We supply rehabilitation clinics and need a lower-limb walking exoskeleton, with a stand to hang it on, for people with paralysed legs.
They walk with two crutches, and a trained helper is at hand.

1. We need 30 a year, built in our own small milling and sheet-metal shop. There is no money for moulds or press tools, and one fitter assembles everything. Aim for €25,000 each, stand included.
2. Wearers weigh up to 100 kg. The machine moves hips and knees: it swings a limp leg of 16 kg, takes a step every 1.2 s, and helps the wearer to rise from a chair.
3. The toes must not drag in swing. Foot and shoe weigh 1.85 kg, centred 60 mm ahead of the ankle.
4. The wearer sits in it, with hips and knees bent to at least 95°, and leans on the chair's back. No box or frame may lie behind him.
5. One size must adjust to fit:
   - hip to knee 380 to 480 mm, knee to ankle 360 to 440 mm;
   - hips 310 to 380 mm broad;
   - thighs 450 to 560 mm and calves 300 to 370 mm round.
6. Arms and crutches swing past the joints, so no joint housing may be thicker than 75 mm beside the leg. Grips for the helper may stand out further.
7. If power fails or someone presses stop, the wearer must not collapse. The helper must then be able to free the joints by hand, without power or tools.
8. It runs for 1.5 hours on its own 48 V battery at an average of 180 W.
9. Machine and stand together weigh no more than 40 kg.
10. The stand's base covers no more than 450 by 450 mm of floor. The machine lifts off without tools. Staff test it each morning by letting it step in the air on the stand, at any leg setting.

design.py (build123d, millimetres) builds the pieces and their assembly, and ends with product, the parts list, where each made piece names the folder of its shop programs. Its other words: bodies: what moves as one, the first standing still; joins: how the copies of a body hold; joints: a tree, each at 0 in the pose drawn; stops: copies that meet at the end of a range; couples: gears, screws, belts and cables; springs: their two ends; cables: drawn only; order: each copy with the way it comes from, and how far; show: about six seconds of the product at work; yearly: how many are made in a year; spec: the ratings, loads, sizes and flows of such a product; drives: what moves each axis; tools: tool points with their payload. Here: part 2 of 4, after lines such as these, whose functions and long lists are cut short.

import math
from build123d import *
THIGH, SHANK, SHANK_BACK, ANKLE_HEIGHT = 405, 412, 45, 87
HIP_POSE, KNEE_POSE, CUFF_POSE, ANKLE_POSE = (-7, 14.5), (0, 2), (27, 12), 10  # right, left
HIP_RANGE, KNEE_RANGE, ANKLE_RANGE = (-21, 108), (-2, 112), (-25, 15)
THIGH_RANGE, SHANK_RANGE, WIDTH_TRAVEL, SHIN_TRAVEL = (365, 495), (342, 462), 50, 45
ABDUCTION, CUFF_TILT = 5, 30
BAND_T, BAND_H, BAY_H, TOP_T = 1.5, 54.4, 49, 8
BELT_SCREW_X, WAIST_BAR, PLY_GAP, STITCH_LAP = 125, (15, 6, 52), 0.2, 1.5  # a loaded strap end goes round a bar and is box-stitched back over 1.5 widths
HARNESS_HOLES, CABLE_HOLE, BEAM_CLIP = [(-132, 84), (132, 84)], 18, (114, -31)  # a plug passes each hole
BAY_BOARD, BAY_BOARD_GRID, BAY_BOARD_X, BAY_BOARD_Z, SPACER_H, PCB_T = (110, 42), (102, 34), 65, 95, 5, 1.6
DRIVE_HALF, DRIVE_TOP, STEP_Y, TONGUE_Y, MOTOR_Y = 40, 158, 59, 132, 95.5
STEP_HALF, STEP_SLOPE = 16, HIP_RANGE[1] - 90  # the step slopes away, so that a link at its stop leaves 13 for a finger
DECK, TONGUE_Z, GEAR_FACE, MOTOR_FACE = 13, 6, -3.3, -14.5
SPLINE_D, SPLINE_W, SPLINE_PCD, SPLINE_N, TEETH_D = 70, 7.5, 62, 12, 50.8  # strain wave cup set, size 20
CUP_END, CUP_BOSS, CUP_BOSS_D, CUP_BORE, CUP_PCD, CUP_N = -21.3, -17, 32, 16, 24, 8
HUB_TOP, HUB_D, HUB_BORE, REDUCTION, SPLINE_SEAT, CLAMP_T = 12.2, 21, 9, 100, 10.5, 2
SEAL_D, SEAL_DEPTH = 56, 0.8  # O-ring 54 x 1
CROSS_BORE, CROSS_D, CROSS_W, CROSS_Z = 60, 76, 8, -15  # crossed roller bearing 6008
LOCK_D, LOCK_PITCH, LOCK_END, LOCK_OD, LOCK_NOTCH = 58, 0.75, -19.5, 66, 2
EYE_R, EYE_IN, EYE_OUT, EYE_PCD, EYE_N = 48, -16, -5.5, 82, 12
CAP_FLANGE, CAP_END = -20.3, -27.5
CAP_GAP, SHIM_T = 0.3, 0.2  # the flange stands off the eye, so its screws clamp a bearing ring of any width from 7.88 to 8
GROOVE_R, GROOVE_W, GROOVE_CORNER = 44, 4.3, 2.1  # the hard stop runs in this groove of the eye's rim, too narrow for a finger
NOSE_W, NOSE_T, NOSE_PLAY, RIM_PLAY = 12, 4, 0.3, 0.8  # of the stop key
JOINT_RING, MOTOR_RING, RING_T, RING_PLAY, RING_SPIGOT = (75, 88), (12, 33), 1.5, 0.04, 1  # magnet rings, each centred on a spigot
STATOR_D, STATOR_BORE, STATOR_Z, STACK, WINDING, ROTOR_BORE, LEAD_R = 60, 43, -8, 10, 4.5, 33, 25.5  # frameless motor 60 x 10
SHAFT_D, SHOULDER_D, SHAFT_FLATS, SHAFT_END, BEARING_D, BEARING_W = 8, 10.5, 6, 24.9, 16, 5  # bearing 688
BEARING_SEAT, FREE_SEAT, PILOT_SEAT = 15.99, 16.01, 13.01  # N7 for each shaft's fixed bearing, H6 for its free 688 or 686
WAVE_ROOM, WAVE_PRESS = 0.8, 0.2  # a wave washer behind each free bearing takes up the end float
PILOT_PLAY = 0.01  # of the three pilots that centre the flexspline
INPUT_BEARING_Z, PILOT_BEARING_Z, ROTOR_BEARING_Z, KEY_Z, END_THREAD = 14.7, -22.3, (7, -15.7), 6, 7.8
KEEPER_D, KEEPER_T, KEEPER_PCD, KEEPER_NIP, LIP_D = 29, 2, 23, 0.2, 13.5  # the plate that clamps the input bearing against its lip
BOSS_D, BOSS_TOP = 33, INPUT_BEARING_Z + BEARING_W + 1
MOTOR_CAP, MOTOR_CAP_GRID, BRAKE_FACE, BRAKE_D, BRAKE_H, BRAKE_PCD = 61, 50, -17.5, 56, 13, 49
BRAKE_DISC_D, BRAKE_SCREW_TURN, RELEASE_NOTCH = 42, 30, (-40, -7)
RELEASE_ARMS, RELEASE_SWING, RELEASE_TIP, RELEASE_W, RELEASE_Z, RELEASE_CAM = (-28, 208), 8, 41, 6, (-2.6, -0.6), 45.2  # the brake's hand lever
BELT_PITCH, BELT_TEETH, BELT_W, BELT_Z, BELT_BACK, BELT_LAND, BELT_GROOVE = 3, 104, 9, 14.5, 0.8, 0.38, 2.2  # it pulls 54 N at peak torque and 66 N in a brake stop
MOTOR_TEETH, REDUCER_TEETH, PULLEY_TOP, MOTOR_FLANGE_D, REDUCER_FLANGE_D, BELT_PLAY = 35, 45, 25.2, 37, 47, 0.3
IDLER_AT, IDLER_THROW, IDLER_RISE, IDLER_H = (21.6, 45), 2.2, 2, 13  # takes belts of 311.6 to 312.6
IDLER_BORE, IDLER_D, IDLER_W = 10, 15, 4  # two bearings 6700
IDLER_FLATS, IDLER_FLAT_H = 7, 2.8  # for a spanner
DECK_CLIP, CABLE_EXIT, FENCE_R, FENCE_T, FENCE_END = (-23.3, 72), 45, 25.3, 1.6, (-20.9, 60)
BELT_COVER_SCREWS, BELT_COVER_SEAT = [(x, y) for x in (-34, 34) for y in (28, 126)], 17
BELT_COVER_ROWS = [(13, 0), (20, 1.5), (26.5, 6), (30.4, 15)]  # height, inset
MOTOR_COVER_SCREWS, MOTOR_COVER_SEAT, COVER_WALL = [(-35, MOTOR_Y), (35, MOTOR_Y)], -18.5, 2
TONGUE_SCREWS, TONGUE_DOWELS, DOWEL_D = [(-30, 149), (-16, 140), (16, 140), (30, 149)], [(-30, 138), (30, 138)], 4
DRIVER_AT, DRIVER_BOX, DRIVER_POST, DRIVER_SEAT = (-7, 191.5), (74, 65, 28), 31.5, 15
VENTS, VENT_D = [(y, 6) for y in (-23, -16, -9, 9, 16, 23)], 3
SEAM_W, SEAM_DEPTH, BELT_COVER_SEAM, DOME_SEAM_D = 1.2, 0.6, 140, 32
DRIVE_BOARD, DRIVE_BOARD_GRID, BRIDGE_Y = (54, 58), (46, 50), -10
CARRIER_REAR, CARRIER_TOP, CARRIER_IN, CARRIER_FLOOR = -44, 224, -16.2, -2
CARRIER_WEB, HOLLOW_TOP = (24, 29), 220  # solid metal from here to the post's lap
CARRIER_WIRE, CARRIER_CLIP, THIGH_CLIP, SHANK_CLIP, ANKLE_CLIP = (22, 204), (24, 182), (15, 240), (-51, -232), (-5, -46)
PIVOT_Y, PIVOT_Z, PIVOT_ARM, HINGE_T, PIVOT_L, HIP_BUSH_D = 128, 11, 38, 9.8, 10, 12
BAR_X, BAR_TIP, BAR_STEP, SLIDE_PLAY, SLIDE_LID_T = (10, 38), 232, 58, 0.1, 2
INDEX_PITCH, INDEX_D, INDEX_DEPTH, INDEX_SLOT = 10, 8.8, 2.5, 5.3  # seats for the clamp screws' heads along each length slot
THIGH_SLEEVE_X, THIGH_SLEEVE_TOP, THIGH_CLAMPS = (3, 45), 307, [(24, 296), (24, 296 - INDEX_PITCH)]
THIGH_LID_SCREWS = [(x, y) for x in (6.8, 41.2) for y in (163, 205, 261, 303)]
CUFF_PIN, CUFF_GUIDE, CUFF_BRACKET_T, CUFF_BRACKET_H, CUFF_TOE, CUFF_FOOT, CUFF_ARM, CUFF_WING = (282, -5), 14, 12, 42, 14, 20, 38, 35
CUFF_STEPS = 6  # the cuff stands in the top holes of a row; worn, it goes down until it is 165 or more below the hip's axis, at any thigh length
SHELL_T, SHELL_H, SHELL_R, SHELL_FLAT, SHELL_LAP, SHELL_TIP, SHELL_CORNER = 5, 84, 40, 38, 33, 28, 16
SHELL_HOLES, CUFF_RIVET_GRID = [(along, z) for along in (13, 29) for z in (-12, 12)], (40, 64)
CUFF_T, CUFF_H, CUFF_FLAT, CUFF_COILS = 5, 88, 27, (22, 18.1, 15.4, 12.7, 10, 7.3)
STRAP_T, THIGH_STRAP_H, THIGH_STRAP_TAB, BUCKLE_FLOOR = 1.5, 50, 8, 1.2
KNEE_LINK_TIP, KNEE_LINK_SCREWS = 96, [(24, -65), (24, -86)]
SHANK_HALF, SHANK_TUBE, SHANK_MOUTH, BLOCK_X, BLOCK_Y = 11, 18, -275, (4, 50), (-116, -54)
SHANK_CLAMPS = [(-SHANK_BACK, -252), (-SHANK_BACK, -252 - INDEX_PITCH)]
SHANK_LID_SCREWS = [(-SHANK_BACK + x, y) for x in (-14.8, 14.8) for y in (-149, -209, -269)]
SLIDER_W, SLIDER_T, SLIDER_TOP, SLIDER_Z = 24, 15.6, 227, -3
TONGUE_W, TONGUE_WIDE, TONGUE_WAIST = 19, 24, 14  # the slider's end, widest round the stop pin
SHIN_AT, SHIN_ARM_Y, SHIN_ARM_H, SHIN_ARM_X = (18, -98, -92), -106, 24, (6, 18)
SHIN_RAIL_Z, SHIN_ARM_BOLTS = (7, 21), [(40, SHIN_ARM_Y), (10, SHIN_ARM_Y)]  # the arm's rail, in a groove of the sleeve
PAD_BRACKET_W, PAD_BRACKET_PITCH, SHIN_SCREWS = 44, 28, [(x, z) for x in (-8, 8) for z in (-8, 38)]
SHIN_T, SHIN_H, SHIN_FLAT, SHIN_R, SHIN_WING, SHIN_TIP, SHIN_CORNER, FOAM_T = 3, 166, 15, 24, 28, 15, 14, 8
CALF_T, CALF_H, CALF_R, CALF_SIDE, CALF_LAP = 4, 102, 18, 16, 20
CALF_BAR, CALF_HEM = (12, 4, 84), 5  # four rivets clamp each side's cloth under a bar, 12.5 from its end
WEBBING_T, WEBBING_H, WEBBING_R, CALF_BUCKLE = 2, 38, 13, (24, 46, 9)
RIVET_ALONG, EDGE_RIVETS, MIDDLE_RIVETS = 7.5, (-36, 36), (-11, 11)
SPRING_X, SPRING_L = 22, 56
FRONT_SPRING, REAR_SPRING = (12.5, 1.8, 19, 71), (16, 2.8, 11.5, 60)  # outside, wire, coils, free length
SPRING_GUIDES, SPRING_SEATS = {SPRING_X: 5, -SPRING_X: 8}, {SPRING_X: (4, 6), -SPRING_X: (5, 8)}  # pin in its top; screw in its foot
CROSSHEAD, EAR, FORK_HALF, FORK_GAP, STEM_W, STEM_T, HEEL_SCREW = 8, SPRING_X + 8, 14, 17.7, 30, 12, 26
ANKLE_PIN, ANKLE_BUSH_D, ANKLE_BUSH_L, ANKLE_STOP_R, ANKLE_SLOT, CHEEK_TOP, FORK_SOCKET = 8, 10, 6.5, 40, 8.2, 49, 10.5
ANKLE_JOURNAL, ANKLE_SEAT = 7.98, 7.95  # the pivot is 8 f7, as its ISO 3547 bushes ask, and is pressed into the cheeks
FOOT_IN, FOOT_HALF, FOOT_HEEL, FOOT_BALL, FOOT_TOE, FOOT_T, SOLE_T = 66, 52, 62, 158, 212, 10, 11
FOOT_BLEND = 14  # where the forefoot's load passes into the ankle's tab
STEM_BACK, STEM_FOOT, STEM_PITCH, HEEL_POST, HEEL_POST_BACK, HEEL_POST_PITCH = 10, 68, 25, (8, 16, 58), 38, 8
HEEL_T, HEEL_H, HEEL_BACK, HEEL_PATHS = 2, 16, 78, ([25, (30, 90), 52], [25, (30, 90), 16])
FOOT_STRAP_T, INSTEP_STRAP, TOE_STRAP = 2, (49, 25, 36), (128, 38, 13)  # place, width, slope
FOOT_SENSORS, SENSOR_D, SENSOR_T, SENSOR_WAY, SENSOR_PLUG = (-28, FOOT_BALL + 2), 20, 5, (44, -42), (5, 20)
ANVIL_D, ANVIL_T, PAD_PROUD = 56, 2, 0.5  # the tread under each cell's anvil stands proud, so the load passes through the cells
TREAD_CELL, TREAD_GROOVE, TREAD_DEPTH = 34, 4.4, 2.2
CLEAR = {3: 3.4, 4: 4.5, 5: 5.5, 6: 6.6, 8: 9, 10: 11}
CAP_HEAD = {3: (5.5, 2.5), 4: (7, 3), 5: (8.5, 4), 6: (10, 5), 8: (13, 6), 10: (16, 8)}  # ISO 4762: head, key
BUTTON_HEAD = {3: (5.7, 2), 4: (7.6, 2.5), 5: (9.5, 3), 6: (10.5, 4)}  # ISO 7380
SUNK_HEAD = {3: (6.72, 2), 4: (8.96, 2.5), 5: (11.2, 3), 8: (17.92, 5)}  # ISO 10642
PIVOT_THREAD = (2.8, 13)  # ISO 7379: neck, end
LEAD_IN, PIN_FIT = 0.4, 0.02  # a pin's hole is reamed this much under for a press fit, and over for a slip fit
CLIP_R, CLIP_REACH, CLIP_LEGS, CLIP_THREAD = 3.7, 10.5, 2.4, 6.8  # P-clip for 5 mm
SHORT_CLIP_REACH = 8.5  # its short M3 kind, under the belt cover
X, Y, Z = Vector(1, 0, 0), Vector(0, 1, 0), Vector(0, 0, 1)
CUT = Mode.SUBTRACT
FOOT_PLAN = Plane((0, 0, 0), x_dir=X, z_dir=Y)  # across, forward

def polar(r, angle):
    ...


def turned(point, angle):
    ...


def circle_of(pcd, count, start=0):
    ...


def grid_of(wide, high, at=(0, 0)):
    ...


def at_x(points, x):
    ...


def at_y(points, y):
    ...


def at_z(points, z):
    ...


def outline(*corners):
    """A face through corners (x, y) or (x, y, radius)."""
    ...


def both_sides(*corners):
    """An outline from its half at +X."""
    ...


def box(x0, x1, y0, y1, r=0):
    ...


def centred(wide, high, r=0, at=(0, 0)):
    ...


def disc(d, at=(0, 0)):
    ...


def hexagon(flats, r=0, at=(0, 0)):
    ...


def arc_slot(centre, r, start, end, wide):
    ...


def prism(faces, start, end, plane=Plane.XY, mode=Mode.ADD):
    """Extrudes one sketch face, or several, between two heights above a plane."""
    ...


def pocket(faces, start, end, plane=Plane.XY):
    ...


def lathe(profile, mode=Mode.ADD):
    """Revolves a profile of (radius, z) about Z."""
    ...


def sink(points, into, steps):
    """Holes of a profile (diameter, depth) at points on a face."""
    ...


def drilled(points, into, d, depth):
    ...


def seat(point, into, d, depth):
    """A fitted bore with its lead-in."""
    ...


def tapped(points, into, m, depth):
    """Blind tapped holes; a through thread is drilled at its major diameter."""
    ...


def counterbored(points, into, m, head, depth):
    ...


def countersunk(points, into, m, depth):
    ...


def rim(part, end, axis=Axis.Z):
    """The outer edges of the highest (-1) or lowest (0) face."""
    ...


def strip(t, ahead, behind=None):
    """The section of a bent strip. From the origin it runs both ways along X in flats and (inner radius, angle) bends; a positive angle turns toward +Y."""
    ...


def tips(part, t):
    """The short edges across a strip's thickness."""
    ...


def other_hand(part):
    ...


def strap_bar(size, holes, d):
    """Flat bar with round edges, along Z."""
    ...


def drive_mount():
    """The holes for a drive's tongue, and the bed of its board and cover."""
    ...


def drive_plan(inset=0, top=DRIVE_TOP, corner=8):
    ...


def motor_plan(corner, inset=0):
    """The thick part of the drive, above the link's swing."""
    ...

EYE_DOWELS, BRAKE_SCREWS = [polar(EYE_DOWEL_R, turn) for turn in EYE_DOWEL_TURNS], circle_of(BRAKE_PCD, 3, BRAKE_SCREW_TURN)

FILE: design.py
OUTPUT_CAP_PROFILE = [(0, CAP_END), (29, CAP_END), (37.5, -22.5), (37.5, CAP_FLANGE), (EYE_R - 0.3, CAP_FLANGE), (EYE_R, CAP_FLANGE + 0.3), (EYE_R, CROSS_Z), (0, CROSS_Z)]


def make_output_cap():
    flange = EYE_IN - CAP_GAP
    with BuildPart() as cap:
        lathe(OUTPUT_CAP_PROFILE)
        pocket(disc(2 * EYE_R), flange, CROSS_Z)
        prism(disc(CROSS_D - PILOT_PLAY), flange, CROSS_Z)  # pilot, which presses the bearing's outer ring
        pocket(disc(69.5), LOCK_END - 1, CROSS_Z)
        pocket(disc(52), CUP_END - 1, CROSS_Z)
        prism(disc(CUP_BOSS_D), CUP_END - 1, CUP_END - SHIM_T)
        prism(disc(CUP_BORE - PILOT_PLAY), CUP_END - SHIM_T, PILOT_BEARING_Z + BEARING_W)
        seat((0, 0, PILOT_BEARING_Z + BEARING_W), -Z, PILOT_SEAT, BEARING_W + WAVE_ROOM)
        drilled(at_z(circle_of(CUP_PCD, CUP_N), CUP_END), -Z, 3, CUP_END - CAP_END)
        drilled(at_z(circle_of(EYE_PCD, EYE_N, 15), flange), -Z, CLEAR[3], flange - CAP_FLANGE)
        drilled(at_z(EYE_DOWELS, flange), -Z, DOWEL_D + PIN_FIT, flange - CAP_FLANGE)
    return cap.part


def make_clamp_ring():
    with BuildPart() as ring:
        prism(disc(CUP_BOSS_D - 0.4), 0, CLAMP_T)
        pocket(disc(CUP_BORE + 0.4), 0, CLAMP_T)
        drilled(at_z(circle_of(CUP_PCD, CUP_N), 0), Z, CLEAR[3], CLAMP_T)
    return ring.part


def flats(play=0):
    """The two-flat drive of pulleys and brake disc."""
    return centred(SHAFT_D - 0.1 + play, SHAFT_FLATS + play, (SHAFT_FLATS + play) / 2)


def drive_end(start, end):
    pocket(disc(2 * SHAFT_D), start, end)
    prism(flats(-0.04), start, end)


INPUT_PROFILE = [(0, -22), (2.7, -22), (3, -21.3), (3, PILOT_BEARING_Z + BEARING_W), (4, PILOT_BEARING_Z + BEARING_W), (4, -4), (6, -2), (6, 0), (HUB_BORE / 2 - 0.01, 0),
                 (HUB_BORE / 2 - 0.01, HUB_TOP - 0.7), (SHAFT_D / 2, HUB_TOP - 0.2), (SHAFT_D / 2, SHAFT_END), (0, SHAFT_END)]


def make_input_shaft():
    with BuildPart() as shaft:
        lathe(INPUT_PROFILE)
        drive_end(INPUT_BEARING_Z + BEARING_W - 0.2, SHAFT_END)
        pocket(centred(3, 8, 1.5, (0, KEY_Z)), -HUB_BORE, 1.8 - HUB_BORE / 2, Plane.XZ)  # DIN 6885 keyway
        tapped([(0, 0, SHAFT_END)], -Z, 3, END_THREAD)
    return shaft.part


ROTOR_PROFILE = [(0, -25), (SHAFT_D / 2, -25), (SHAFT_D / 2, ROTOR_BEARING_Z[1] + BEARING_W), (SHOULDER_D / 2, ROTOR_BEARING_Z[1] + BEARING_W), (SHOULDER_D / 2, STATOR_Z - 2),
                 (ROTOR_BORE / 2 - 0.52, STATOR_Z - 2), (ROTOR_BORE / 2 - 0.02, STATOR_Z - 1.5), (ROTOR_BORE / 2 - 0.02, STATOR_Z + STACK + 2), (18, STATOR_Z + STACK + 2), (18, 5.5),
                 (SHOULDER_D / 2, 5.5), (SHOULDER_D / 2, ROTOR_BEARING_Z[0]), (SHAFT_D / 2, ROTOR_BEARING_Z[0]), (SHAFT_D / 2, SHAFT_END), (0, SHAFT_END)]


def make_rotor_shaft():
    with BuildPart() as shaft:
        lathe(ROTOR_PROFILE)
        drive_end(ROTOR_BEARING_Z[0] + BEARING_W - 0.2, SHAFT_END)
        drive_end(ROTOR_PROFILE[0][1], BRAKE_FACE - 0.5)
        tapped([(0, 0, SHAFT_END)], -Z, 3, END_THREAD)
    return shaft.part


def make_motor_cap():
    with BuildPart() as cap:
        prism(centred(MOTOR_CAP, MOTOR_CAP, 5), BRAKE_FACE, MOTOR_FACE)
        prism(disc(STATOR_D + 0.01), MOTOR_FACE, MOTOR_FACE + 1)
        prism(disc(22), MOTOR_FACE, ROTOR_BEARING_Z[1] + BEARING_W)
        seat((0, 0, ROTOR_BEARING_Z[1] + BEARING_W), -Z, FREE_SEAT, BEARING_W + WAVE_ROOM)
        pocket(disc(LIP_D), BRAKE_FACE, MOTOR_FACE)
        countersunk(at_z(grid_of(MOTOR_CAP_GRID, MOTOR_CAP_GRID), BRAKE_FACE), Z, 3, MOTOR_FACE - BRAKE_FACE)
        drilled(at_z(BRAKE_SCREWS, BRAKE_FACE), Z, 3, 4)
    return cap.part


def pitch_radius(teeth):
    return teeth * BELT_PITCH / (2 * math.pi)


def toothed(teeth):
    """A pulley's section for a round-tooth belt of 3 mm pitch."""
    r = pitch_radius(teeth) - BELT_LAND
    with BuildSketch() as wheel:
        Circle(r)
        with PolarLocations(r + 0.75, teeth):
            SlotCenterToCenter(2, BELT_GROOVE, mode=CUT)
    return wheel.face()


def make_motor_pulley():
    with BuildPart() as pulley:
        prism(toothed(MOTOR_TEETH), BELT_Z - BELT_PLAY, PULLEY_TOP - RING_SPIGOT)
        prism(disc(MOTOR_FLANGE_D), DECK + 0.4, BELT_Z - BELT_PLAY)
        prism(disc(SHOULDER_D), ROTOR_BEARING_Z[0] + BEARING_W, BELT_Z)
        prism(disc(MOTOR_RING[0] - RING_PLAY), BELT_Z, PULLEY_TOP)
        pocket(flats(), 0, PULLEY_TOP)
    return pulley.part


def make_reducer_pulley():
    with BuildPart() as pulley:
        prism(toothed(REDUCER_TEETH), BELT_Z - 0.5, PULLEY_TOP)
        prism(disc(REDUCER_FLANGE_D), BELT_Z + BELT_W + BELT_PLAY, PULLEY_TOP)
        pocket(disc(BOSS_D + 1.4), DECK, BOSS_TOP + 0.8)  # it reaches over the bearing's boss
        prism(disc(SHOULDER_D), INPUT_BEARING_Z + BEARING_W, PULLEY_TOP)
        pocket(flats(), 0, PULLEY_TOP)
    return pulley.part


IDLER_PROFILE = [(0, 0), (5.7, 0), (5.7, IDLER_RISE), (IDLER_BORE / 2 + 0.005, IDLER_RISE), (IDLER_BORE / 2 + 0.005, IDLER_H - 0.5), (IDLER_BORE / 2 - 0.3, IDLER_H), (0, IDLER_H)]


def make_idler_bush():
    with BuildPart() as bush:
        lathe(IDLER_PROFILE)
        drilled([(0, IDLER_THROW, 0)], Z, 3.2, IDLER_H)  # off centre: turning the bush tightens the belt
        pocket([box(side * IDLER_FLATS / 2, side * IDLER_BORE, -IDLER_BORE, IDLER_BORE) for side in (-1, 1)], IDLER_H - IDLER_FLAT_H, IDLER_H)
    return bush.part


def belt_cover_body(wall=0):
    rows = [(z - wall * k / (len(BELT_COVER_ROWS) - 1), inset + wall * (1 - k / 6)) for k, (z, inset) in enumerate(BELT_COVER_ROWS)]
    return [Plane.XY.offset(z) * drive_plan(inset, DRIVE_TOP - inset / 2 - wall / 2) for z, inset in rows]


def make_belt_cover():
    top, (x, y), half, well = BELT_COVER_ROWS[-1][0], FENCE_END, FENCE_T / 2, CAP_HEAD[3][0] + 1
    with BuildPart() as room:
        loft(belt_cover_body(COVER_WALL))
        pocket([disc(9, p) for p in BELT_COVER_SCREWS], DECK, top)
        pocket([arc_slot((0, 0), FENCE_R, 178, 375, FENCE_T), outline((-FENCE_R - half, 0.5), (half - FENCE_R, 0.5), (x + half, y), (x - half, y))], DECK + 1, top)  # a fence between cables and belt
    with BuildPart() as cover:
        loft(belt_cover_body())
        add(room.part, mode=CUT)
        counterbored(at_z(BELT_COVER_SCREWS, top), -Z, 3, top - BELT_COVER_SEAT, top - DECK)
        pocket([centred(well, well, at=(u + math.copysign(well / 2, u), v)) for u, v in BELT_COVER_SCREWS], BELT_COVER_SEAT + 2.5, top)  # the screws' wells open to the flanks
        pocket(centred(2 * DRIVE_HALF, SEAM_W, at=(0, BELT_COVER_SEAM)), top - SEAM_DEPTH, top)
        pocket(box(-21, 21, DECK - 4, DECK + 9.5, 3), -DRIVE_TOP - 1, 8 - DRIVE_TOP, Plane.XZ)  # leads to the board
        for side in (-1, 1):  # the cable leaves on the side to which the joint bends
            pocket(box(-8, 8, DECK - 4, DECK + 7.5, 3), DRIVE_HALF - 8, DRIVE_HALF + 1, Plane.XZ.rotated((0, 0, side * CABLE_EXIT)))
    return cover.part


def release_arms(root, tip, wide, swings=(0,)):
    return [Rot(0, 0, turn + swing) * box(root, tip, -wide / 2, wide / 2, 1) for turn in RELEASE_ARMS for swing in swings]


def make_motor_cover():
    roof, flat, dome, joint_axis = EYE_IN - 0.8, BRAKE_FACE - 5, BRAKE_FACE - BRAKE_H - 2.5, Pos(0, -MOTOR_Y)
    screws = [(x, y - MOTOR_Y) for x, y in MOTOR_COVER_SCREWS]
    with BuildPart() as cover:
        prism([joint_axis * motor_plan(5), joint_axis * box(-STEP_HALF, STEP_HALF, GROOVE_R, STEP_Y)], flat, roof)  # its tab covers the stop key
        chamfer(rim(cover, 0), 1.5)
        pocket(joint_axis * disc(2 * EYE_R + 3), flat, roof)
        prism(joint_axis * motor_plan(5), roof, MOTOR_FACE)
        prism(disc(BRAKE_D + 6), dome, flat)
        fillet(rim(cover, 0), 3)
        lathe([((DOME_SEAM_D - SEAM_W) / 2, dome), ((DOME_SEAM_D + SEAM_W) / 2, dome), (DOME_SEAM_D / 2, dome + SEAM_DEPTH)], mode=CUT)
        pocket(joint_axis * motor_plan(3, COVER_WALL + 0.2), flat + COVER_WALL, MOTOR_FACE)
        pocket(disc(BRAKE_D + 2), dome + COVER_WALL, MOTOR_FACE)
        prism([disc(8.4, p) for p in screws], flat + COVER_WALL, MOTOR_FACE)
        pocket([box(side * (BRAKE_D / 2 - 1), side * 2 * DRIVE_HALF, *RELEASE_NOTCH) - disc(BRAKE_D + 11) for side in (-1, 1)], flat, MOTOR_FACE)  # the brake lever's ends lie sunk in these notches
        sink(at_z(screws, flat), Z, [(6, 0), (6, MOTOR_COVER_SEAT - flat), (CLEAR[3], MOTOR_COVER_SEAT - flat), (CLEAR[3], MOTOR_FACE - flat)])
    return cover.part


def make_driver_cover():
    wide, high, deep = DRIVER_BOX
    screws = [(-DRIVER_POST, 0), (DRIVER_POST, 0)]
    with BuildPart() as cover:
        prism(centred(wide, high, 7), 0, deep)
        chamfer(rim(cover, -1), 6)
        with BuildPart(mode=CUT) as room:
            prism(centred(wide - 2 * COVER_WALL, high - 2 * COVER_WALL, 5), 0, deep - COVER_WALL)
            chamfer(rim(room, -1), 4.5)
            pocket([centred(12, 10, 4, (x * 1.06, 0)) for x, _ in screws], 0, deep)
        sink(at_z(screws, deep), -Z, [(6, 0), (6, deep - DRIVER_SEAT), (CLEAR[3], deep - DRIVER_SEAT), (CLEAR[3], deep)])
        pocket(box(-24, 24, -4, 18, 3), high / 2 - 3, high / 2, Plane.XZ)  # leads from the drive
        pocket([centred(8, 26, 3.5, (side * (THIGH_CLIP[0] - DRIVER_AT[0]), 0)) for side in (-1, 1)], -high / 2, 3 - high / 2, Plane.XZ)  # harness, on either leg
        drilled(at_x(VENTS, -wide / 2), X, VENT_D, wide)
    return cover.part


def bare_board(size, grid):
    with BuildPart() as board:
        prism(centred(*size, 2), 0, PCB_T)
        drilled(at_z(grid_of(*grid), 0), Z, 3.2, PCB_T)
    return board.part


def make_drive_board():
    return bare_board(DRIVE_BOARD, DRIVE_BOARD_GRID)


def make_power_board():
    return bare_board(BAY_BOARD, BAY_BOARD_GRID)


def make_main_board():
    return bare_board(BAY_BOARD, BAY_BOARD_GRID)


# ================================================================ thigh
def link_plan(tip):
    """A round eye with its arm."""
    with BuildSketch() as plan:
        Circle(EYE_R)
        add(outline((BAR_X[1], 0), (BAR_X[1], -tip, 5), (BAR_X[0], -tip, 5), (BAR_X[0], -51, 4), (-12, -45), (0, 0)))
    return Face(plan.face().outer_wire().offset_2d(3.2).offset_2d(-3.2))


def stop_groove(turns):
    """Its ends meet the stop key's nose at the ends of the link's turn."""
    first, last, far = 90 - turns[1], 90 - turns[0], 2 * EYE_R
    with BuildSketch() as groove:
        add(outline((0, 0), polar(far, first), polar(far, (first + last) / 2), polar(far, last)))
        add([Rot(0, 0, end) * box(0, far, -NOSE_W / 2, NOSE_W / 2) for end in (first, last)])
        Circle(GROOVE_R, mode=CUT)
        add([Rot(0, 0, end) * disc(2 * GROOVE_CORNER, (GROOVE_R + NOSE_PLAY, side * (NOSE_W / 2 - GROOVE_CORNER))) for end, side in ((first, -1), (last, 1))])  # room for the nose's corners
    return groove.face()


def link_eye(turns):
    prism(disc(JOINT_RING[0] - RING_PLAY), EYE_OUT, EYE_OUT + RING_SPIGOT)
    seat((0, 0, EYE_IN), Z, CROSS_D, CROSS_Z + CROSS_W - EYE_IN)
    pocket(disc(SPLINE_D + 1.5), EYE_IN, GEAR_FACE)
    pocket(stop_groove(turns), EYE_IN, EYE_IN + GROOVE_W)
    drilled(at_z(circle_of(EYE_PCD, EYE_N, 15), EYE_IN), Z, 3, EYE_OUT - EYE_IN)
    drilled(at_z(EYE_DOWELS, EYE_IN), Z, DOWEL_D - PIN_FIT, EYE_OUT - EYE_IN)


def index_slot(x, low, high, face, back):
    """A length slot with a row of seats. The clamp screws' heads stand half in a seat and half in the lid, so they key the slide as well as clamp it."""
    pocket(box(x - INDEX_SLOT / 2, x + INDEX_SLOT / 2, low - 2.5, high + 2.5, INDEX_SLOT / 2), face, back)  # its ends stop the slide
    pocket([disc(INDEX_D, (x, y)) for y in range(low, high + 1, INDEX_PITCH)], face, face + math.copysign(INDEX_DEPTH, back - face))


def make_right_thigh_bar():
    (x, upper), (_, lower) = THIGH_CLAMPS
    with BuildPart() as bar:
        prism(link_plan(BAR_TIP), EYE_IN, EYE_OUT)
        prism(outline((BAR_X[1], -BAR_STEP), (BAR_X[1], -BAR_TIP, 5), (BAR_X[0], -BAR_TIP, 5), (BAR_X[0], -BAR_STEP)), EYE_OUT, CARRIER_FLOOR)
        link_eye(HIP_RANGE)
        index_slot(x, lower - THIGH_RANGE[1], upper - THIGH_RANGE[0], EYE_IN, CARRIER_FLOOR)
    return bar.part


def make_left_thigh_bar():
    return other_hand(make_right_thigh_bar())


CUFF_SCREWS = [(CUFF_PIN[0] + k * CUFF_GUIDE, CUFF_PIN[1]) for k in (0, -1, 1)]
CUFF_HOLES = [(CUFF_PIN[0] - k * CUFF_GUIDE, CUFF_PIN[1]) for k in range(-1, CUFF_STEPS + 2)]


def make_right_thigh_sleeve():
    rear, front = THIGH_SLEEVE_X
    with BuildPart() as sleeve:
        prism(outline((CARRIER_REAR, TONGUE_Y + 0.3, 3), (front, TONGUE_Y + 0.3, 3), (front, THIGH_SLEEVE_TOP, 2), (rear, THIGH_SLEEVE_TOP, 2),
                      (rear, CARRIER_TOP, 6.5), (CARRIER_REAR, CARRIER_TOP, 6)), CARRIER_IN, TONGUE_Z)
        chamfer(rim(sleeve, -1), 1)
        pocket(box(BAR_X[0] - SLIDE_PLAY, BAR_X[1] + SLIDE_PLAY, TONGUE_Y, THIGH_SLEEVE_TOP), CARRIER_IN, CARRIER_FLOOR)
        pocket(box(-35, -4, TONGUE_Y + 2.5, HOLLOW_TOP, 3.2), CARRIER_IN, CARRIER_FLOOR)
        drive_mount()
        drilled(at_z(THIGH_CLAMPS, CARRIER_FLOOR), Z, 5, TONGUE_Z - CARRIER_FLOOR)
        drilled([(THIGH_CLIP[0] + CLIP_REACH, THIGH_CLIP[1], CARRIER_FLOOR)], Z, 4, TONGUE_Z - CARRIER_FLOOR)
        tapped(at_z(THIGH_LID_SCREWS, CARRIER_IN), Z, 3, 9)
        drilled(at_x(CUFF_HOLES, front), -X, 6, front - BAR_X[1])
    return sleeve.part


def make_left_thigh_sleeve():
    return other_hand(make_right_thigh_sleeve())


def slide_lid(plan, screws, clamps):
    with BuildPart() as lid:
        prism(plan, -SLIDE_LID_T / 2, SLIDE_LID_T / 2)
        drilled(at_z(screws, SLIDE_LID_T / 2), -Z, 3.2, SLIDE_LID_T)
        pocket(centred(INDEX_D, INDEX_D + INDEX_PITCH, INDEX_D / 2, (clamps[0][0], clamps[0][1] - INDEX_PITCH / 2)), -SLIDE_LID_T, SLIDE_LID_T)  # for the clamp screws' heads
    return lid.part


def make_thigh_lid():
    return slide_lid(box(*THIGH_SLEEVE_X, TONGUE_Y + 0.3, THIGH_SLEEVE_TOP, 3), THIGH_LID_SCREWS, THIGH_CLAMPS)


def on_cuff_arm(along, out=0, z=0):
    """A point over the front face of the cuff bracket's arm: X outward, Y forward from its pivot on the sleeve."""
    return Vector(-CUFF_FOOT, CUFF_BRACKET_T, z) + Vector(*turned((-along, out), -CUFF_WING))


def shell_screws(out):
    return [on_cuff_arm(along, out, z) for along, z in SHELL_HOLES]


CUFF_ARM_NORMAL = Vector(*polar(1, 90 - CUFF_WING))

SHELL_AT = on_cuff_arm(CUFF_ARM, -SHELL_R) + Vector(-SHELL_FLAT, SHELL_R)  # the middle of the shell's inner face


def make_cuff_bracket():
    """X outward, Y forward from its pivot on the sleeve."""
    half, heel = CUFF_BRACKET_H / 2, CUFF_FOOT + CUFF_BRACKET_T * math.tan(math.radians(CUFF_WING / 2))
    tip = [tuple(on_cuff_arm(CUFF_ARM, out))[:2] for out in (0, -CUFF_BRACKET_T)]
    with BuildPart() as bracket:
        prism(outline((CUFF_TOE, 0), (CUFF_TOE, CUFF_BRACKET_T), (-CUFF_FOOT, CUFF_BRACKET_T, 6.5), tip[0], (*tip[1], 6), (-heel, 0, 6)), -half, half)
        drilled([(0, 0, 0)], Y, 6.2, CUFF_BRACKET_T)
        pocket([arc_slot((0, 0), CUFF_GUIDE, a + 1.2 - CUFF_TILT, a - 1.2 + CUFF_TILT, CLEAR[6]) for a in (90, 270)], -CUFF_BRACKET_T, 0, Plane.XZ)
        drilled(shell_screws(0), -CUFF_ARM_NORMAL, 5, CUFF_BRACKET_T)
    return bracket.part


SHELL_PATHS = [CUFF_FLAT, (SHELL_R, SHELL_TIP)], [SHELL_FLAT, (SHELL_R, CUFF_WING), SHELL_LAP]
SHELL_SCREWS = [(SHELL_AT.X - p.X, SHELL_AT.Y + SHELL_T - p.Y, p.Z) for p in shell_screws(SHELL_T)]


def make_thigh_shell():
    """X inward, Y back. Its padded face lies 80 ahead of the line from hip to knee, so thighs of 420 to 600 are centred within 15 of that line."""
    with BuildPart() as shell:
        prism(strip(SHELL_T, *SHELL_PATHS), -SHELL_H / 2, SHELL_H / 2)
        fillet(tips(shell, SHELL_T), SHELL_CORNER)
        countersunk(SHELL_SCREWS, CUFF_ARM_NORMAL, 5, SHELL_T)
        drilled(at_y(grid_of(*CUFF_RIVET_GRID), 0), Y, 4.1, SHELL_T)
    return shell.part


# A padded band of loop fabric, 710 long, rolled up while nobody wears it. It lines the shell, runs on round the back of the thigh and closes on the shell's front.
CUFF_PATHS = [CUFF_FLAT, (SHELL_R - CUFF_T, SHELL_TIP)], [CUFF_FLAT, *[step for r in CUFF_COILS for step in ((r, 180), 2 * CUFF_FLAT)]]
THIGH_STRAP_PATHS = [[flat, (r + SHELL_T, angle)] for flat, (r, angle), *_ in SHELL_PATHS]
THIGH_STRAP_PATHS[0].append(THIGH_STRAP_TAB)


def make_thigh_cuff():
    with BuildPart() as cuff:
        prism(strip(CUFF_T, *CUFF_PATHS), -CUFF_H / 2, CUFF_H / 2)
        drilled(at_y(grid_of(*CUFF_RIVET_GRID), 0), Y, 4.1, CUFF_T)
    return cuff.part


def make_thigh_strap():
    """The hook tape on which the cuff's free end closes."""
    with BuildPart() as strap:
        prism(strip(STRAP_T, *THIGH_STRAP_PATHS), -THIGH_STRAP_H / 2, THIGH_STRAP_H / 2)
    return strap.part


# ================================================================ shank
def make_right_knee_link():
    with BuildPart() as link:
        prism(link_plan(KNEE_LINK_TIP), EYE_IN, EYE_OUT)
        link_eye((-KNEE_RANGE[1], -KNEE_RANGE[0]))
        drilled(at_z(KNEE_LINK_SCREWS, EYE_IN), Z, CLEAR[6], EYE_OUT - EYE_IN)
    return link.part


def make_left_knee_link():
    return other_hand(make_right_knee_link())


def make_right_shank_sleeve():
    (x0, x1), (y0, y1) = BLOCK_X, BLOCK_Y
    rear, front, way, rail = -SHANK_BACK - SHANK_TUBE, SHANK_TUBE - SHANK_BACK, SLIDER_W / 2, SHIN_ARM_H / 2 + SLIDE_PLAY
    with BuildPart() as sleeve:
        prism(outline((x0, y1, 4), (x1, y1, 5), (x1, y0 - 2, 2), (front, -144, 8), (front, SHANK_MOUTH, 2), (rear, SHANK_MOUTH, 2), (rear, -108, 6), (x0, -88, 6.5)), -SHANK_HALF, SHANK_HALF)
        chamfer(rim(sleeve, -1), 1.5)
        pocket(Pos(-SHANK_BACK, 0) * both_sides((way + 2, SHANK_MOUTH), (way, SHANK_MOUTH + 4.5), (way, -90)), -SHANK_HALF, SLIDER_Z + SLIDER_T / 2)  # its mouth flares for the slider's fillets
        pocket(box(BAR_X[0] - 0.05, BAR_X[1] + 0.05, -KNEE_LINK_TIP - 0.3, y1 + 10, 4.2), -SHANK_HALF, EYE_OUT)  # keys the knee link
        pocket(Pos(SHIN_ARM_Y, 0) * both_sides((rail, SHIN_RAIL_Z[0]), (rail, SHANK_HALF - 1.5), (rail + 1.5, SHANK_HALF)), rear, x1, Plane.YZ)  # the shin arm slides here
        drilled(at_z(KNEE_LINK_SCREWS, EYE_OUT), Z, 6, SHANK_HALF - EYE_OUT)
        drilled(at_z(SHANK_CLAMPS, SHANK_HALF), -Z, 5, SHANK_HALF)
        drilled([(SHANK_CLIP[0] + CLIP_REACH, SHANK_CLIP[1], SHANK_HALF)], -Z, 4, SHANK_HALF)
        tapped(at_z(SHANK_LID_SCREWS, -SHANK_HALF), Z, 3, 9)
        drilled(at_z(SHIN_ARM_BOLTS, -SHANK_HALF), Z, 6, 2 * SHANK_HALF)
    return sleeve.part


def make_left_shank_sleeve():
    return other_hand(make_right_shank_sleeve())


def make_shank_lid():
    return slide_lid(box(-SHANK_BACK - SHANK_TUBE, SHANK_TUBE - SHANK_BACK, SHANK_MOUTH, -112, 3), SHANK_LID_SCREWS, SHANK_CLAMPS)


def make_shank_slider():
    """From the ankle's axis. It has seats in both faces, and is turned over for the left leg."""
    half, neck, wide, top, t = SLIDER_W / 2 - SLIDE_PLAY, TONGUE_W / 2, TONGUE_WIDE / 2, SPRING_L + CROSSHEAD, SLIDER_T / 2
    with BuildPart() as slider:
        prism(both_sides((neck, -neck, neck), (neck, TONGUE_WAIST, 40), (wide, ANKLE_STOP_R - 3, 20), (wide, SPRING_L, 2.1), (EAR, SPRING_L), (EAR, top, 3), (half, top, 8),
                         (half, SLIDER_TOP, 3)), -t, t)
        for side in (-1, 1):
            index_slot(0, SHANK_RANGE[0] + SHANK_CLAMPS[1][1], SHANK_RANGE[1] + SHANK_CLAMPS[0][1], side * t, -side * t)
        pocket([disc(ANKLE_BUSH_D), disc(ANKLE_PIN - PIN_FIT, (0, ANKLE_STOP_R))], -t, t)
        for x, d in SPRING_GUIDES.items():
            drilled([(x, SPRING_L, 0)], Y, d - PIN_FIT, CROSSHEAD)
    return slider.part


def make_shin_arm():
    """X forward from the shank's block, Y outward. Pushed home on the stand; drawn out, it puts the pad's face up to 52 ahead of the knee's axis."""
    (rear, front), (inner, outer) = SHIN_ARM_X, SHIN_RAIL_Z
    first, last = SHIN_ARM_BOLTS[0][0] - BLOCK_X[1] + 3, SHIN_ARM_BOLTS[1][0] - BLOCK_X[1] - SHIN_TRAVEL - 3
    with BuildPart() as arm:
        prism(outline((last - 6, inner), (last - 6, outer, 2), (front, outer, 14), (front, -128, 5), (rear, -128, 5), (rear, inner, 5)), -SHIN_ARM_H / 2, SHIN_ARM_H / 2)
        chamfer(rim(arm, -1) + rim(arm, 0), 1)
        pocket(box(last, first, -CLEAR[6] / 2, CLEAR[6] / 2, CLEAR[6] / 2), -outer, -inner, Plane.XZ)  # the slot's ends stop the slide
        drilled([(front, SHIN_AT[2] + side * PAD_BRACKET_PITCH / 2, 0) for side in (-1, 1)], -X, CLEAR[5], front - rear)
    return arm.part


def make_pad_bracket():
    front, half = BLOCK_X[1] + SHIN_ARM_X[0] - SHIN_AT[0], PAD_BRACKET_W / 2
    with BuildPart() as bracket:
        prism(outline((0, 50, 2), (front - 10, 50, 5), (front, 34, 5), (front, -18, 2), (0, -18, 2)), -half, half)
        chamfer(rim(bracket, -1) + rim(bracket, 0), 1.5)
        pocket(box(6, front - 6, 1, 30, 6.5), -half, half)
        tapped([(0, y, z) for z, y in SHIN_SCREWS], X, 3, 8)
        tapped([(front, SHIN_ARM_Y - SHIN_AT[1], side * PAD_BRACKET_PITCH / 2) for side in (-1, 1)], -X, 5, 10)
    return bracket.part


def shin_path(r):
    return [SHIN_FLAT, (r, SHIN_WING), SHIN_TIP]


def on_wing(along, out):
    """A point over the outer face of the shell's wing."""
    return Vector(SHIN_FLAT, SHIN_R + SHIN_T) + Vector(*turned((along, -SHIN_R - SHIN_T - out), SHIN_WING))


def wing_normal(side):
    return Vector(*polar(1, side * SHIN_WING - 90))


def rivets(side, rows=EDGE_RIVETS + MIDDLE_RIVETS, out=CALF_T):
    head = on_wing(RIVET_ALONG, out)
    return [(side * head.X, head.Y, z) for z in rows]


def make_shin_shell():
    with BuildPart() as shell:
        prism(strip(SHIN_T, shin_path(SHIN_R)), -SHIN_H / 2, SHIN_H / 2)
        fillet(tips(shell, SHIN_T), SHIN_CORNER)
        countersunk(at_y(SHIN_SCREWS, SHIN_T), -Y, 3, SHIN_T)
        for side in (-1, 1):
            drilled(rivets(side), -wing_normal(side), 4.1, CALF_T + SHIN_T)
    return shell.part


def make_shin_pad():
    with BuildPart() as pad:
        prism(strip(FOAM_T, shin_path(SHIN_R - FOAM_T)), -SHIN_H / 2, SHIN_H / 2)
        fillet(tips(pad, FOAM_T), SHIN_CORNER)
        for side in (-1, 1):
            drilled([(x, y - SHIN_T, z) for x, y, z in rivets(side)], -wing_normal(side), 7.5, CALF_T + SHIN_T + FOAM_T)
    return pad.part


# strap and flap leave the shell's wings along their slope, and overlap as padding round calves of 270 to 400; webbing and buckle close them
FLAP_INSET = CALF_T + 0.2
FLAP_LAP = CALF_LAP - FLAP_INSET / polar(1, SHIN_WING)[0]
CALF_CENTRE, FLAP_CENTRE = on_wing(CALF_LAP, -CALF_R), on_wing(FLAP_LAP, -CALF_R)


def calf_paths(centre, side, lap):
    free_end = [centre.X, (CALF_R, 90), side]
    return free_end + [(CALF_R, 90 - SHIN_WING), lap + CALF_HEM], free_end


CALF_PATHS = calf_paths(CALF_CENTRE, CALF_SIDE, CALF_LAP)
FLAP_PATHS = calf_paths(FLAP_CENTRE, CALF_CENTRE.Y + CALF_SIDE - FLAP_INSET - FLAP_CENTRE.Y, FLAP_LAP)
CALF_BACK = CALF_CENTRE.Y + CALF_SIDE + CALF_R + CALF_T


def make_calf_strap():
    with BuildPart() as strap:
        prism(strip(CALF_T, *CALF_PATHS), -CALF_H / 2, CALF_H / 2)
        drilled([(x, CALF_BACK - y, z) for x, y, z in rivets(1)], Vector(-wing_normal(1).X, wing_normal(1).Y), 4.1, CALF_T)
    return strap.part


def make_calf_flap():
    with BuildPart() as flap:
        prism(strip(CALF_T, *FLAP_PATHS), -CALF_H / 2, CALF_H / 2)
        drilled([(x, CALF_BACK - FLAP_INSET - y, z) for x, y, z in rivets(1)], Vector(-wing_normal(1).X, wing_normal(1).Y), 4.1, CALF_T)
    return flap.part


# the webbing is looped round the bar on the flap and stitched back on itself. It runs through the buckle on the strap's end; its spare length lies round the back
WEBBING_LIFT = BUCKLE_FLOOR + 0.1
WEBBING_BOW, WEBBING_BACK = CALF_R + CALF_T + WEBBING_LIFT, CALF_BACK + WEBBING_LIFT + WEBBING_T
WEBBING_LAP = (CALF_CENTRE.X + WEBBING_BOW - WEBBING_R - on_wing(0, CALF_T - WEBBING_R).X) / polar(1, SHIN_WING)[0]
WEBBING_SIDE = CALF_CENTRE.Y + CALF_SIDE - on_wing(WEBBING_LAP, CALF_T - WEBBING_R).Y
CALF_STACK = CALF_T + WEBBING_T + CALF_BAR[1]


def webbing_loop():
    (wide, thick, _), (c, s), turn = CALF_BAR, polar(1, SHIN_WING), 90 - SHIN_WING
    under, drop, outer = WEBBING_LAP - RIVET_ALONG + (wide - thick) / 2, thick - PLY_GAP, WEBBING_T + PLY_GAP
    return [WEBBING_SIDE, (WEBBING_R, turn), under, (thick / 2, -180), under - drop * s / c, (WEBBING_R + outer, -turn), WEBBING_SIDE + drop / c, (WEBBING_BOW + outer, -90)]


WEBBING_PATHS = [CALF_CENTRE.X, (WEBBING_BOW, 90), *webbing_loop()], [CALF_CENTRE.X, (WEBBING_BOW, 90), CALF_SIDE, (WEBBING_BOW, 90 - SHIN_WING)]


def make_calf_webbing():
    with BuildPart() as webbing:
        prism(strip(WEBBING_T, *WEBBING_PATHS), -WEBBING_H / 2, WEBBING_H / 2)
        for d, under in ((4.1, CALF_T), (7.5, CALF_STACK)):  # the rivets' heads bear on the bar
            drilled([(x, WEBBING_BACK - y, z) for x, y, z in rivets(1, MIDDLE_RIVETS, under + WEBBING_T)], Vector(-wing_normal(1).X, wing_normal(1).Y), d, WEBBING_T + 0.5)
    return webbing.part


def make_strap_binding():
    """Webbing, stitched across the calf strap's end as a second ply."""
    with BuildPart() as binding:
        prism(centred(2 * (RIVET_ALONG + CALF_HEM), CALF_H, 1), 0, WEBBING_T)
        drilled([(0, y, 0) for y in EDGE_RIVETS + MIDDLE_RIVETS], Z, 4.1, WEBBING_T)
    return binding.part


def make_calf_bar():
    return strap_bar(CALF_BAR, EDGE_RIVETS + MIDDLE_RIVETS, 4.1)


# ================================================================ ankle and foot
def over_plate(back, height=0):
    """A point of the ankle bracket, from its place over the foot plate."""
    return turned((-back, SOLE_T + FOOT_T + height - ANKLE_HEIGHT), ANKLE_POSE)


STEM_SCREWS = [STEM_BACK + k * STEM_PITCH for k in (-1, 0, 1)]


def make_ankle_bracket():
    rear, front, stem = STEM_BACK + STEM_FOOT / 2, STEM_BACK - STEM_FOOT / 2, STEM_W / 2
    play = math.degrees((ANKLE_SLOT - ANKLE_PIN) / 2 / ANKLE_STOP_R)
    with BuildPart() as bracket:
        prism(outline(over_plate(rear), over_plate(front), (*over_plate(front, 14), 8), (stem, -36, 14), (stem, -20, 8), (EAR, -11, 3), (EAR, 0), (17, 0, 6.5), (15, CHEEK_TOP, 9),
                      (-19, CHEEK_TOP, 20), (-37, 33, 9), (-18, 10, 8), (-18, 0, 3.2), (-EAR, 0), (-EAR, -11, 3), (-stem, -20, 8), (-stem, -42, 14),
                      (*over_plate(rear, 14), 8)), -FORK_HALF, FORK_HALF)
        for side in (-1, 1):
            pocket(box(-STEM_FOOT, STEM_FOOT, -ANKLE_HEIGHT, -16), side * STEM_T / 2, side * FORK_HALF)
        pocket(box(-STEM_FOOT, STEM_FOOT, 0, CHEEK_TOP), -FORK_GAP / 2, FORK_GAP / 2)
        pocket(centred(STEM_W, FORK_GAP, 6.2), 0, FORK_SOCKET, Plane.XZ)
        pocket(arc_slot((0, 0), ANKLE_STOP_R, 90 + play + ANKLE_POSE - ANKLE_RANGE[1], 90 - play + ANKLE_POSE - ANKLE_RANGE[0], ANKLE_SLOT), -FORK_HALF, FORK_HALF)
        drilled([(0, 0, FORK_HALF)], -Z, ANKLE_SEAT, 2 * FORK_HALF)
        drilled([(0, -HEEL_SCREW, STEM_T / 2)], -Z, 3, STEM_T)
        drilled([(ANKLE_CLIP[0] + CLIP_REACH, ANKLE_CLIP[1], STEM_T / 2)], -Z, 4, STEM_T)
        for x, (m, length) in SPRING_SEATS.items():
            tapped([(x, 0, 0)], -Y, m, length + 1.3)
        tapped(at_z(map(over_plate, STEM_SCREWS), 0), Vector(*polar(1, 90 + ANKLE_POSE)), 6, 11.5)
    return bracket.part


def ankle_pin_profile(stock=0):
    r, lead, length = ANKLE_JOURNAL / 2 + stock, LEAD_IN + stock, 2 * FORK_HALF
    return [(0, 0), (r - lead, 0), (r, lead), (r, length - lead), (r - lead, length), (0, length)]


def make_ankle_pin():
    with BuildPart() as pin:
        lathe(ankle_pin_profile())
    return pin.part


def make_front_spring():
    outside, wire, *_ = FRONT_SPRING
    return tube(outside - 2 * wire, outside, SPRING_L)


def make_rear_spring():
    outside, wire, *_ = REAR_SPRING
    return tube(outside - 2 * wire, outside, SPRING_L)


HEEL_Y, STEM_X = ANKLE_HEIGHT - SOLE_T - polar(HEEL_SCREW, ANKLE_POSE)[0], FOOT_IN + SLIDER_Z
HEEL_HOLES = [(HEEL_Y, polar(HEEL_SCREW, ANKLE_POSE)[1]), (HEEL_Y, HEEL_POST_BACK)]
HEEL_POST_X = (STEM_T - HEEL_POST[0]) / 2 - STEM_X
HEEL_POST_HOLES = [(0, side * HEEL_POST_PITCH / 2) for side in (-1, 1)]
HEEL_POST_SCREWS = [(HEEL_POST_X, y - HEEL_POST_BACK) for _, y in HEEL_POST_HOLES]
FOREFOOT = [(FOOT_HALF, FOOT_BALL, 30), (0, FOOT_TOE, 30), (-FOOT_HALF, FOOT_TOE, 30)]


def foot_plan():
    return outline((FOOT_HALF, -FOOT_HEEL, 14), *FOREFOOT, (-FOOT_HALF, -FOOT_HEEL, 14))


def make_foot_plate():
    """X outward, Y forward from the ankle's axis. Its tab stands out past the sensors' plug and leads, as their bumper."""
    outer, inner, half = STEM_X + STEM_T / 2 + 7, HEEL_POST_X - 6, FOOT_T / 2
    with BuildPart() as plate:
        prism(outline((FOOT_HALF - 4, -FOOT_HEEL, 14), (outer, -46, 6), (outer, 26, 6), (FOOT_HALF, 33, FOOT_BLEND), *FOREFOOT,
                      (-FOOT_HALF, -12, 6), (inner, -29, 4), (inner, -47, 4), (4 - FOOT_HALF, -FOOT_HEEL, 14)), -half, half)
        drilled([(STEM_X, -back, half) for back in STEM_SCREWS], -Z, CLEAR[6], FOOT_T)
        drilled(at_z(HEEL_POST_SCREWS, half), -Z, CLEAR[4], FOOT_T)
        drilled([(*SENSOR_WAY, half)], -Z, 7, FOOT_T)  # the sensors' plug passes here
    return plate.part


def make_heel_post():
    with BuildPart() as post:
        prism(centred(*HEEL_POST[:2]), 0, HEEL_POST[2])
        fillet(post.edges().filter_by(Axis.X).group_by(Axis.Z)[-1], 7)
        tapped(at_z(HEEL_POST_HOLES, 0), Z, 4, 11.5)
        drilled([(HEEL_POST[0] / 2, 0, HEEL_Y - FOOT_T)], -X, 3, HEEL_POST[0])
    return post.part


def make_right_sole():
    row = TREAD_CELL * math.cos(math.pi / 6)
    cells = [((k + j % 2 / 2) * TREAD_CELL, j * row + 3) for j in range(-2, 8) for k in range(-2, 2) if abs(k + j % 2 / 2) < 2]
    with BuildPart() as sole:
        prism([hexagon(TREAD_CELL - TREAD_GROOVE, 3, p) for p in cells], -SOLE_T, TREAD_DEPTH - SOLE_T, FOOT_PLAN)
        prism(foot_plan(), -SOLE_T, 0, FOOT_PLAN, Mode.INTERSECT)
        prism(foot_plan(), TREAD_DEPTH - SOLE_T, 0, FOOT_PLAN)
        pocket(centred(3 * FOOT_HALF, 3 * FOOT_TOE) - [disc(ANVIL_D, (0, y)) for y in FOOT_SENSORS], -SOLE_T, PAD_PROUD - SOLE_T, FOOT_PLAN)
        pocket([centred(3 * FOOT_HALF, wide + 1, at=(0, place)) for place, wide, _ in (INSTEP_STRAP, TOE_STRAP)], -FOOT_STRAP_T, 0, FOOT_PLAN)
        pocket([disc(ANVIL_D + 1, (0, y)) for y in FOOT_SENSORS], -SENSOR_T - ANVIL_T, 0, FOOT_PLAN)
        pocket([box(-2.2, 2.2, FOOT_SENSORS[0] + 7, FOOT_SENSORS[1] - 7, 2.2), box(0, SENSOR_WAY[0] + 4, SENSOR_WAY[1] - 3.5, SENSOR_WAY[1] + 3.5, 3.5)], -SENSOR_T, 0, FOOT_PLAN)  # sensor leads
    return sole.part


def make_left_sole():
    return other_hand(make_right_sole())


def make_sensor_anvil():
    with BuildPart() as anvil:
        prism(disc(ANVIL_D), 0, ANVIL_T)
    return anvil.part


def make_heel_band():
    with BuildPart() as band:
        prism(strip(HEEL_T, *HEEL_PATHS), -HEEL_H / 2, HEEL_H / 2)
        for side, (_, back) in zip((1, -1), HEEL_HOLES):
            drilled([(0, HEEL_BACK - back, 0)], X * side, CLEAR[3], FOOT_IN)
    return band.part


FOOT_STRAP_EDGE, FOOT_STRAP_CROWN, FOOT_STRAP_TOP, FOOT_BUCKLE_L = 5, 24, 12, 26


def foot_strap_run(slope):
    return (FOOT_HALF - FOOT_STRAP_TOP - polar(FOOT_STRAP_CROWN - FOOT_STRAP_EDGE, slope)[1]) / polar(1, slope)[0]


def foot_strap_paths(slope):
    """Under the plate, round each edge and over the foot. The inner end carries the buckle; the outer end runs through it, with 95 to spare for a shoe at the instep and 74 at the toes."""
    (c, s), lift, run = polar(1, slope), FOOT_STRAP_T + BUCKLE_FLOOR + 0.1, foot_strap_run(slope)
    over = lambda r: [(r, slope), 2 * FOOT_STRAP_TOP, (r, slope)]
    return ([FOOT_HALF, (FOOT_STRAP_EDGE + lift / (1 + c), 180 - slope), run - lift * s / (1 + c), *over(FOOT_STRAP_CROWN + lift), run],
            [FOOT_HALF, (FOOT_STRAP_EDGE, 180 - slope), run, *over(FOOT_STRAP_CROWN), FOOT_BUCKLE_L])


def foot_buckle_place(place, _, slope):
    """The buckle's middle, its normal and its uphill direction, on the strap's outer slope."""
    (c, s), way = polar(1, slope), foot_strap_run(slope) - FOOT_BUCKLE_L / 2
    normal, uphill = Vector(s, c), Vector(-c, s)
    return [Vector(FOOT_HALF, FOOT_STRAP_EDGE, -place) + normal * (FOOT_STRAP_EDGE + FOOT_STRAP_T) + uphill * way], normal, uphill


def foot_strap(_, wide, slope):
    with BuildPart() as strap:
        prism(strip(FOOT_STRAP_T, *foot_strap_paths(slope)), -wide / 2, wide / 2)
    return strap.part


def make_instep_strap():
    return foot_strap(*INSTEP_STRAP)


def make_toe_strap():
    return foot_strap(*TOE_STRAP)


# ================================================================ bought parts
def screw(m, length, head, key, top):
    with BuildPart() as part:
        lathe([(0, -length), (0.4 * m, -length), (m / 2, 0.1 * m - length), *head, (0, top)])
        pocket(hexagon(key), top - 0.45 * m, top)
    return part.part


def cap_screw(m, length):
    d, key = CAP_HEAD[m]
    return screw(m, length, [(m / 2, 0), (d / 2, 0), (d / 2, 0.9 * m), (d / 2 - 0.1 * m, m)], key, m)


def button_screw(m, length):
    d, key = BUTTON_HEAD[m]
    return screw(m, length, [(m / 2, 0), (d / 2, 0), (d / 2, 0.1 * m), (0.4 * d, 0.35 * m), (0.23 * d, 0.55 * m)], key, 0.55 * m)


def sunk_screw(m, length):
    d, key = SUNK_HEAD[m]
    return screw(m, length, [(m / 2, (m - d) / 2), (d / 2, 0)], key, 0)


def make_shoulder_screw():
    """ISO 7379 10 x 10, from the shoulder's seat."""
    top = PIVOT_L + 7
    with BuildPart() as part:
        lathe([(0, -PIVOT_THREAD[1]), (3.25, -PIVOT_THREAD[1]), (4, 0.75 - PIVOT_THREAD[1]), (4, -PIVOT_THREAD[0]), (3.12, -PIVOT_THREAD[0]), (3.12, 0), (4.7, 0), (5, 0.3),
               (5, PIVOT_L - 2), (4.7, PIVOT_L - 2), (4.7, PIVOT_L), (8, PIVOT_L), (8, top - 0.64), (7.36, top), (0, top)])
        pocket(hexagon(5), top - 4.2, top)
    return part.part


def tube(bore, outside, length):
    with BuildPart() as part:
        prism(disc(outside), 0, length)
        pocket(disc(bore), 0, length)
    return part.part


def flanged(bore, outside, length, flange, thick):
    """A bush whose flange lies on z = 0."""
    with BuildPart() as bush:
        lathe([(bore / 2, -length), (outside / 2, -length), (outside / 2, 0), (flange / 2, 0), (flange / 2, thick), (bore / 2, thick)])
    return bush.part


def dowel(d, length):
    with BuildPart() as pin:
        prism(disc(d), 0, length)
        chamfer(pin.edges().filter_by(GeomType.CIRCLE), 0.3)
    return pin.part


def lock_nut(m, flats_across, height, collar):
    with BuildPart() as nut:
        prism(Rot(0, 0, 30) * hexagon(flats_across), 0, height)
        prism(disc(0.88 * flats_across), height, collar)
        pocket(disc(m), 0, collar)
    return nut.part


def make_band_grommet():
    r = CABLE_HOLE / 2
    with BuildPart() as ring:
        lathe([(r - 2, 2), (r + 2.5, 2, 1), (r + 2.5, 0), (r, 0), (r, -BAND_T), (r + 2.5, -BAND_T), (r + 2.5, -BAND_T - 2, 1), (r - 2, -BAND_T - 2)])
    return ring.part


def p_clip(reach, m):
    half = m + 1
    with BuildPart() as clip:
        prism(outline((0, -half), (reach + half, -half, m), (reach + half, half, m), (0, half)), 0, CLIP_LEGS)
        prism(disc(2 * CLIP_R, (0, CLIP_R)), -half, half, Plane.XZ)
        pocket(disc(2 * CLIP_R - CLIP_LEGS, (0, CLIP_R)), -half, half, Plane.XZ)
        drilled([(reach, 0, 0)], Z, m + 0.4, CLIP_LEGS)
    return clip.part


def make_cable_clip():
    return p_clip(CLIP_REACH, 4)


def make_drive_clip():
    return p_clip(SHORT_CLIP_REACH, 3)


def solid_rivet(grip):
    head = [(2, 0), (3.5, 0), (2.8, 1.2), (1.5, 2.1), (0, 2.4)]
    with BuildPart() as rivet:
        lathe([(r, -grip - z) for r, z in head[::-1]] + head)
    return rivet.part


def make_o_ring():
    with BuildPart() as ring:
        Torus(SEAL_D / 2 - 0.5, 0.5)
    return ring.part


def make_circular_spline():
    with BuildPart() as ring:
        prism(disc(SPLINE_D), 0, SPLINE_W)
        chamfer(ring.edges().filter_by(GeomType.CIRCLE), 0.7)
        pocket(disc(TEETH_D + 0.1), 0, SPLINE_W)
        drilled(at_z(circle_of(SPLINE_PCD, SPLINE_N), 0), Z, 3.5, SPLINE_W)
    return ring.part


def make_flexspline():
    r, b = TEETH_D / 2 - 0.2, CUP_BOSS_D / 2
    with BuildPart() as cup:
        lathe([(CUP_BORE / 2, CUP_END), (b, CUP_END), (b, CUP_END + 0.3), (r - 2.4, CUP_END + 0.3), (r - 0.3, CUP_END + 2.4), (r - 0.3, -0.6), (r, 0), (r, SPLINE_W),
               (r - 0.9, SPLINE_W), (r - 0.9, CUP_END + 2.7), (r - 2.7, CUP_END + 0.9), (b, CUP_END + 0.9), (b, CUP_BOSS), (CUP_BORE / 2, CUP_BOSS)])
        drilled(at_z(circle_of(CUP_PCD, CUP_N), CUP_END), Z, 3.5, CUP_BOSS - CUP_END)
    return cup.part


def make_friction_shim():
    with BuildPart() as shim:
        add(tube(CUP_BORE + 0.2, CUP_BOSS_D, SHIM_T))
        drilled(at_z(circle_of(CUP_PCD, CUP_N), 0), Z, 3.5, SHIM_T)
    return shim.part


def make_wave_generator():
    with BuildPart() as plug:
        prism(disc(TEETH_D - 2.4), 0, SPLINE_W - 0.3)
        revolve(Plane.XZ * box(19.4, 22.2, SPLINE_W - 2, SPLINE_W), Axis.Z, mode=CUT)  # between the races of its thin bearing
        prism(disc(HUB_D), 0, HUB_TOP)
        pocket([disc(HUB_BORE), box(-1.5, 1.5, 0, HUB_BORE / 2 + 1.4)], 0, HUB_TOP)
    return plug.part


def make_key():
    with BuildPart() as key:
        prism(centred(3, 8, 1.5), -3, 0, Plane.XZ)
    return key.part


def make_stator():
    with BuildPart() as stator:
        prism(disc(STATOR_D), 0, STACK)
        pocket(disc(STATOR_BORE), 0, STACK)
        for z0, z1 in ((-WINDING, 1), (STACK - 1, STACK + WINDING)):
            revolve(Plane.XZ * box(STATOR_BORE / 2 + 1.3, STATOR_D / 2 - 1.8, z0, z1, 1), Axis.Z)  # end windings
        prism([disc(1.6, polar(LEAD_R, 90 + a)) for a in (-12, 0, 12)], STACK, STACK + 14)  # phase leads
    return stator.part
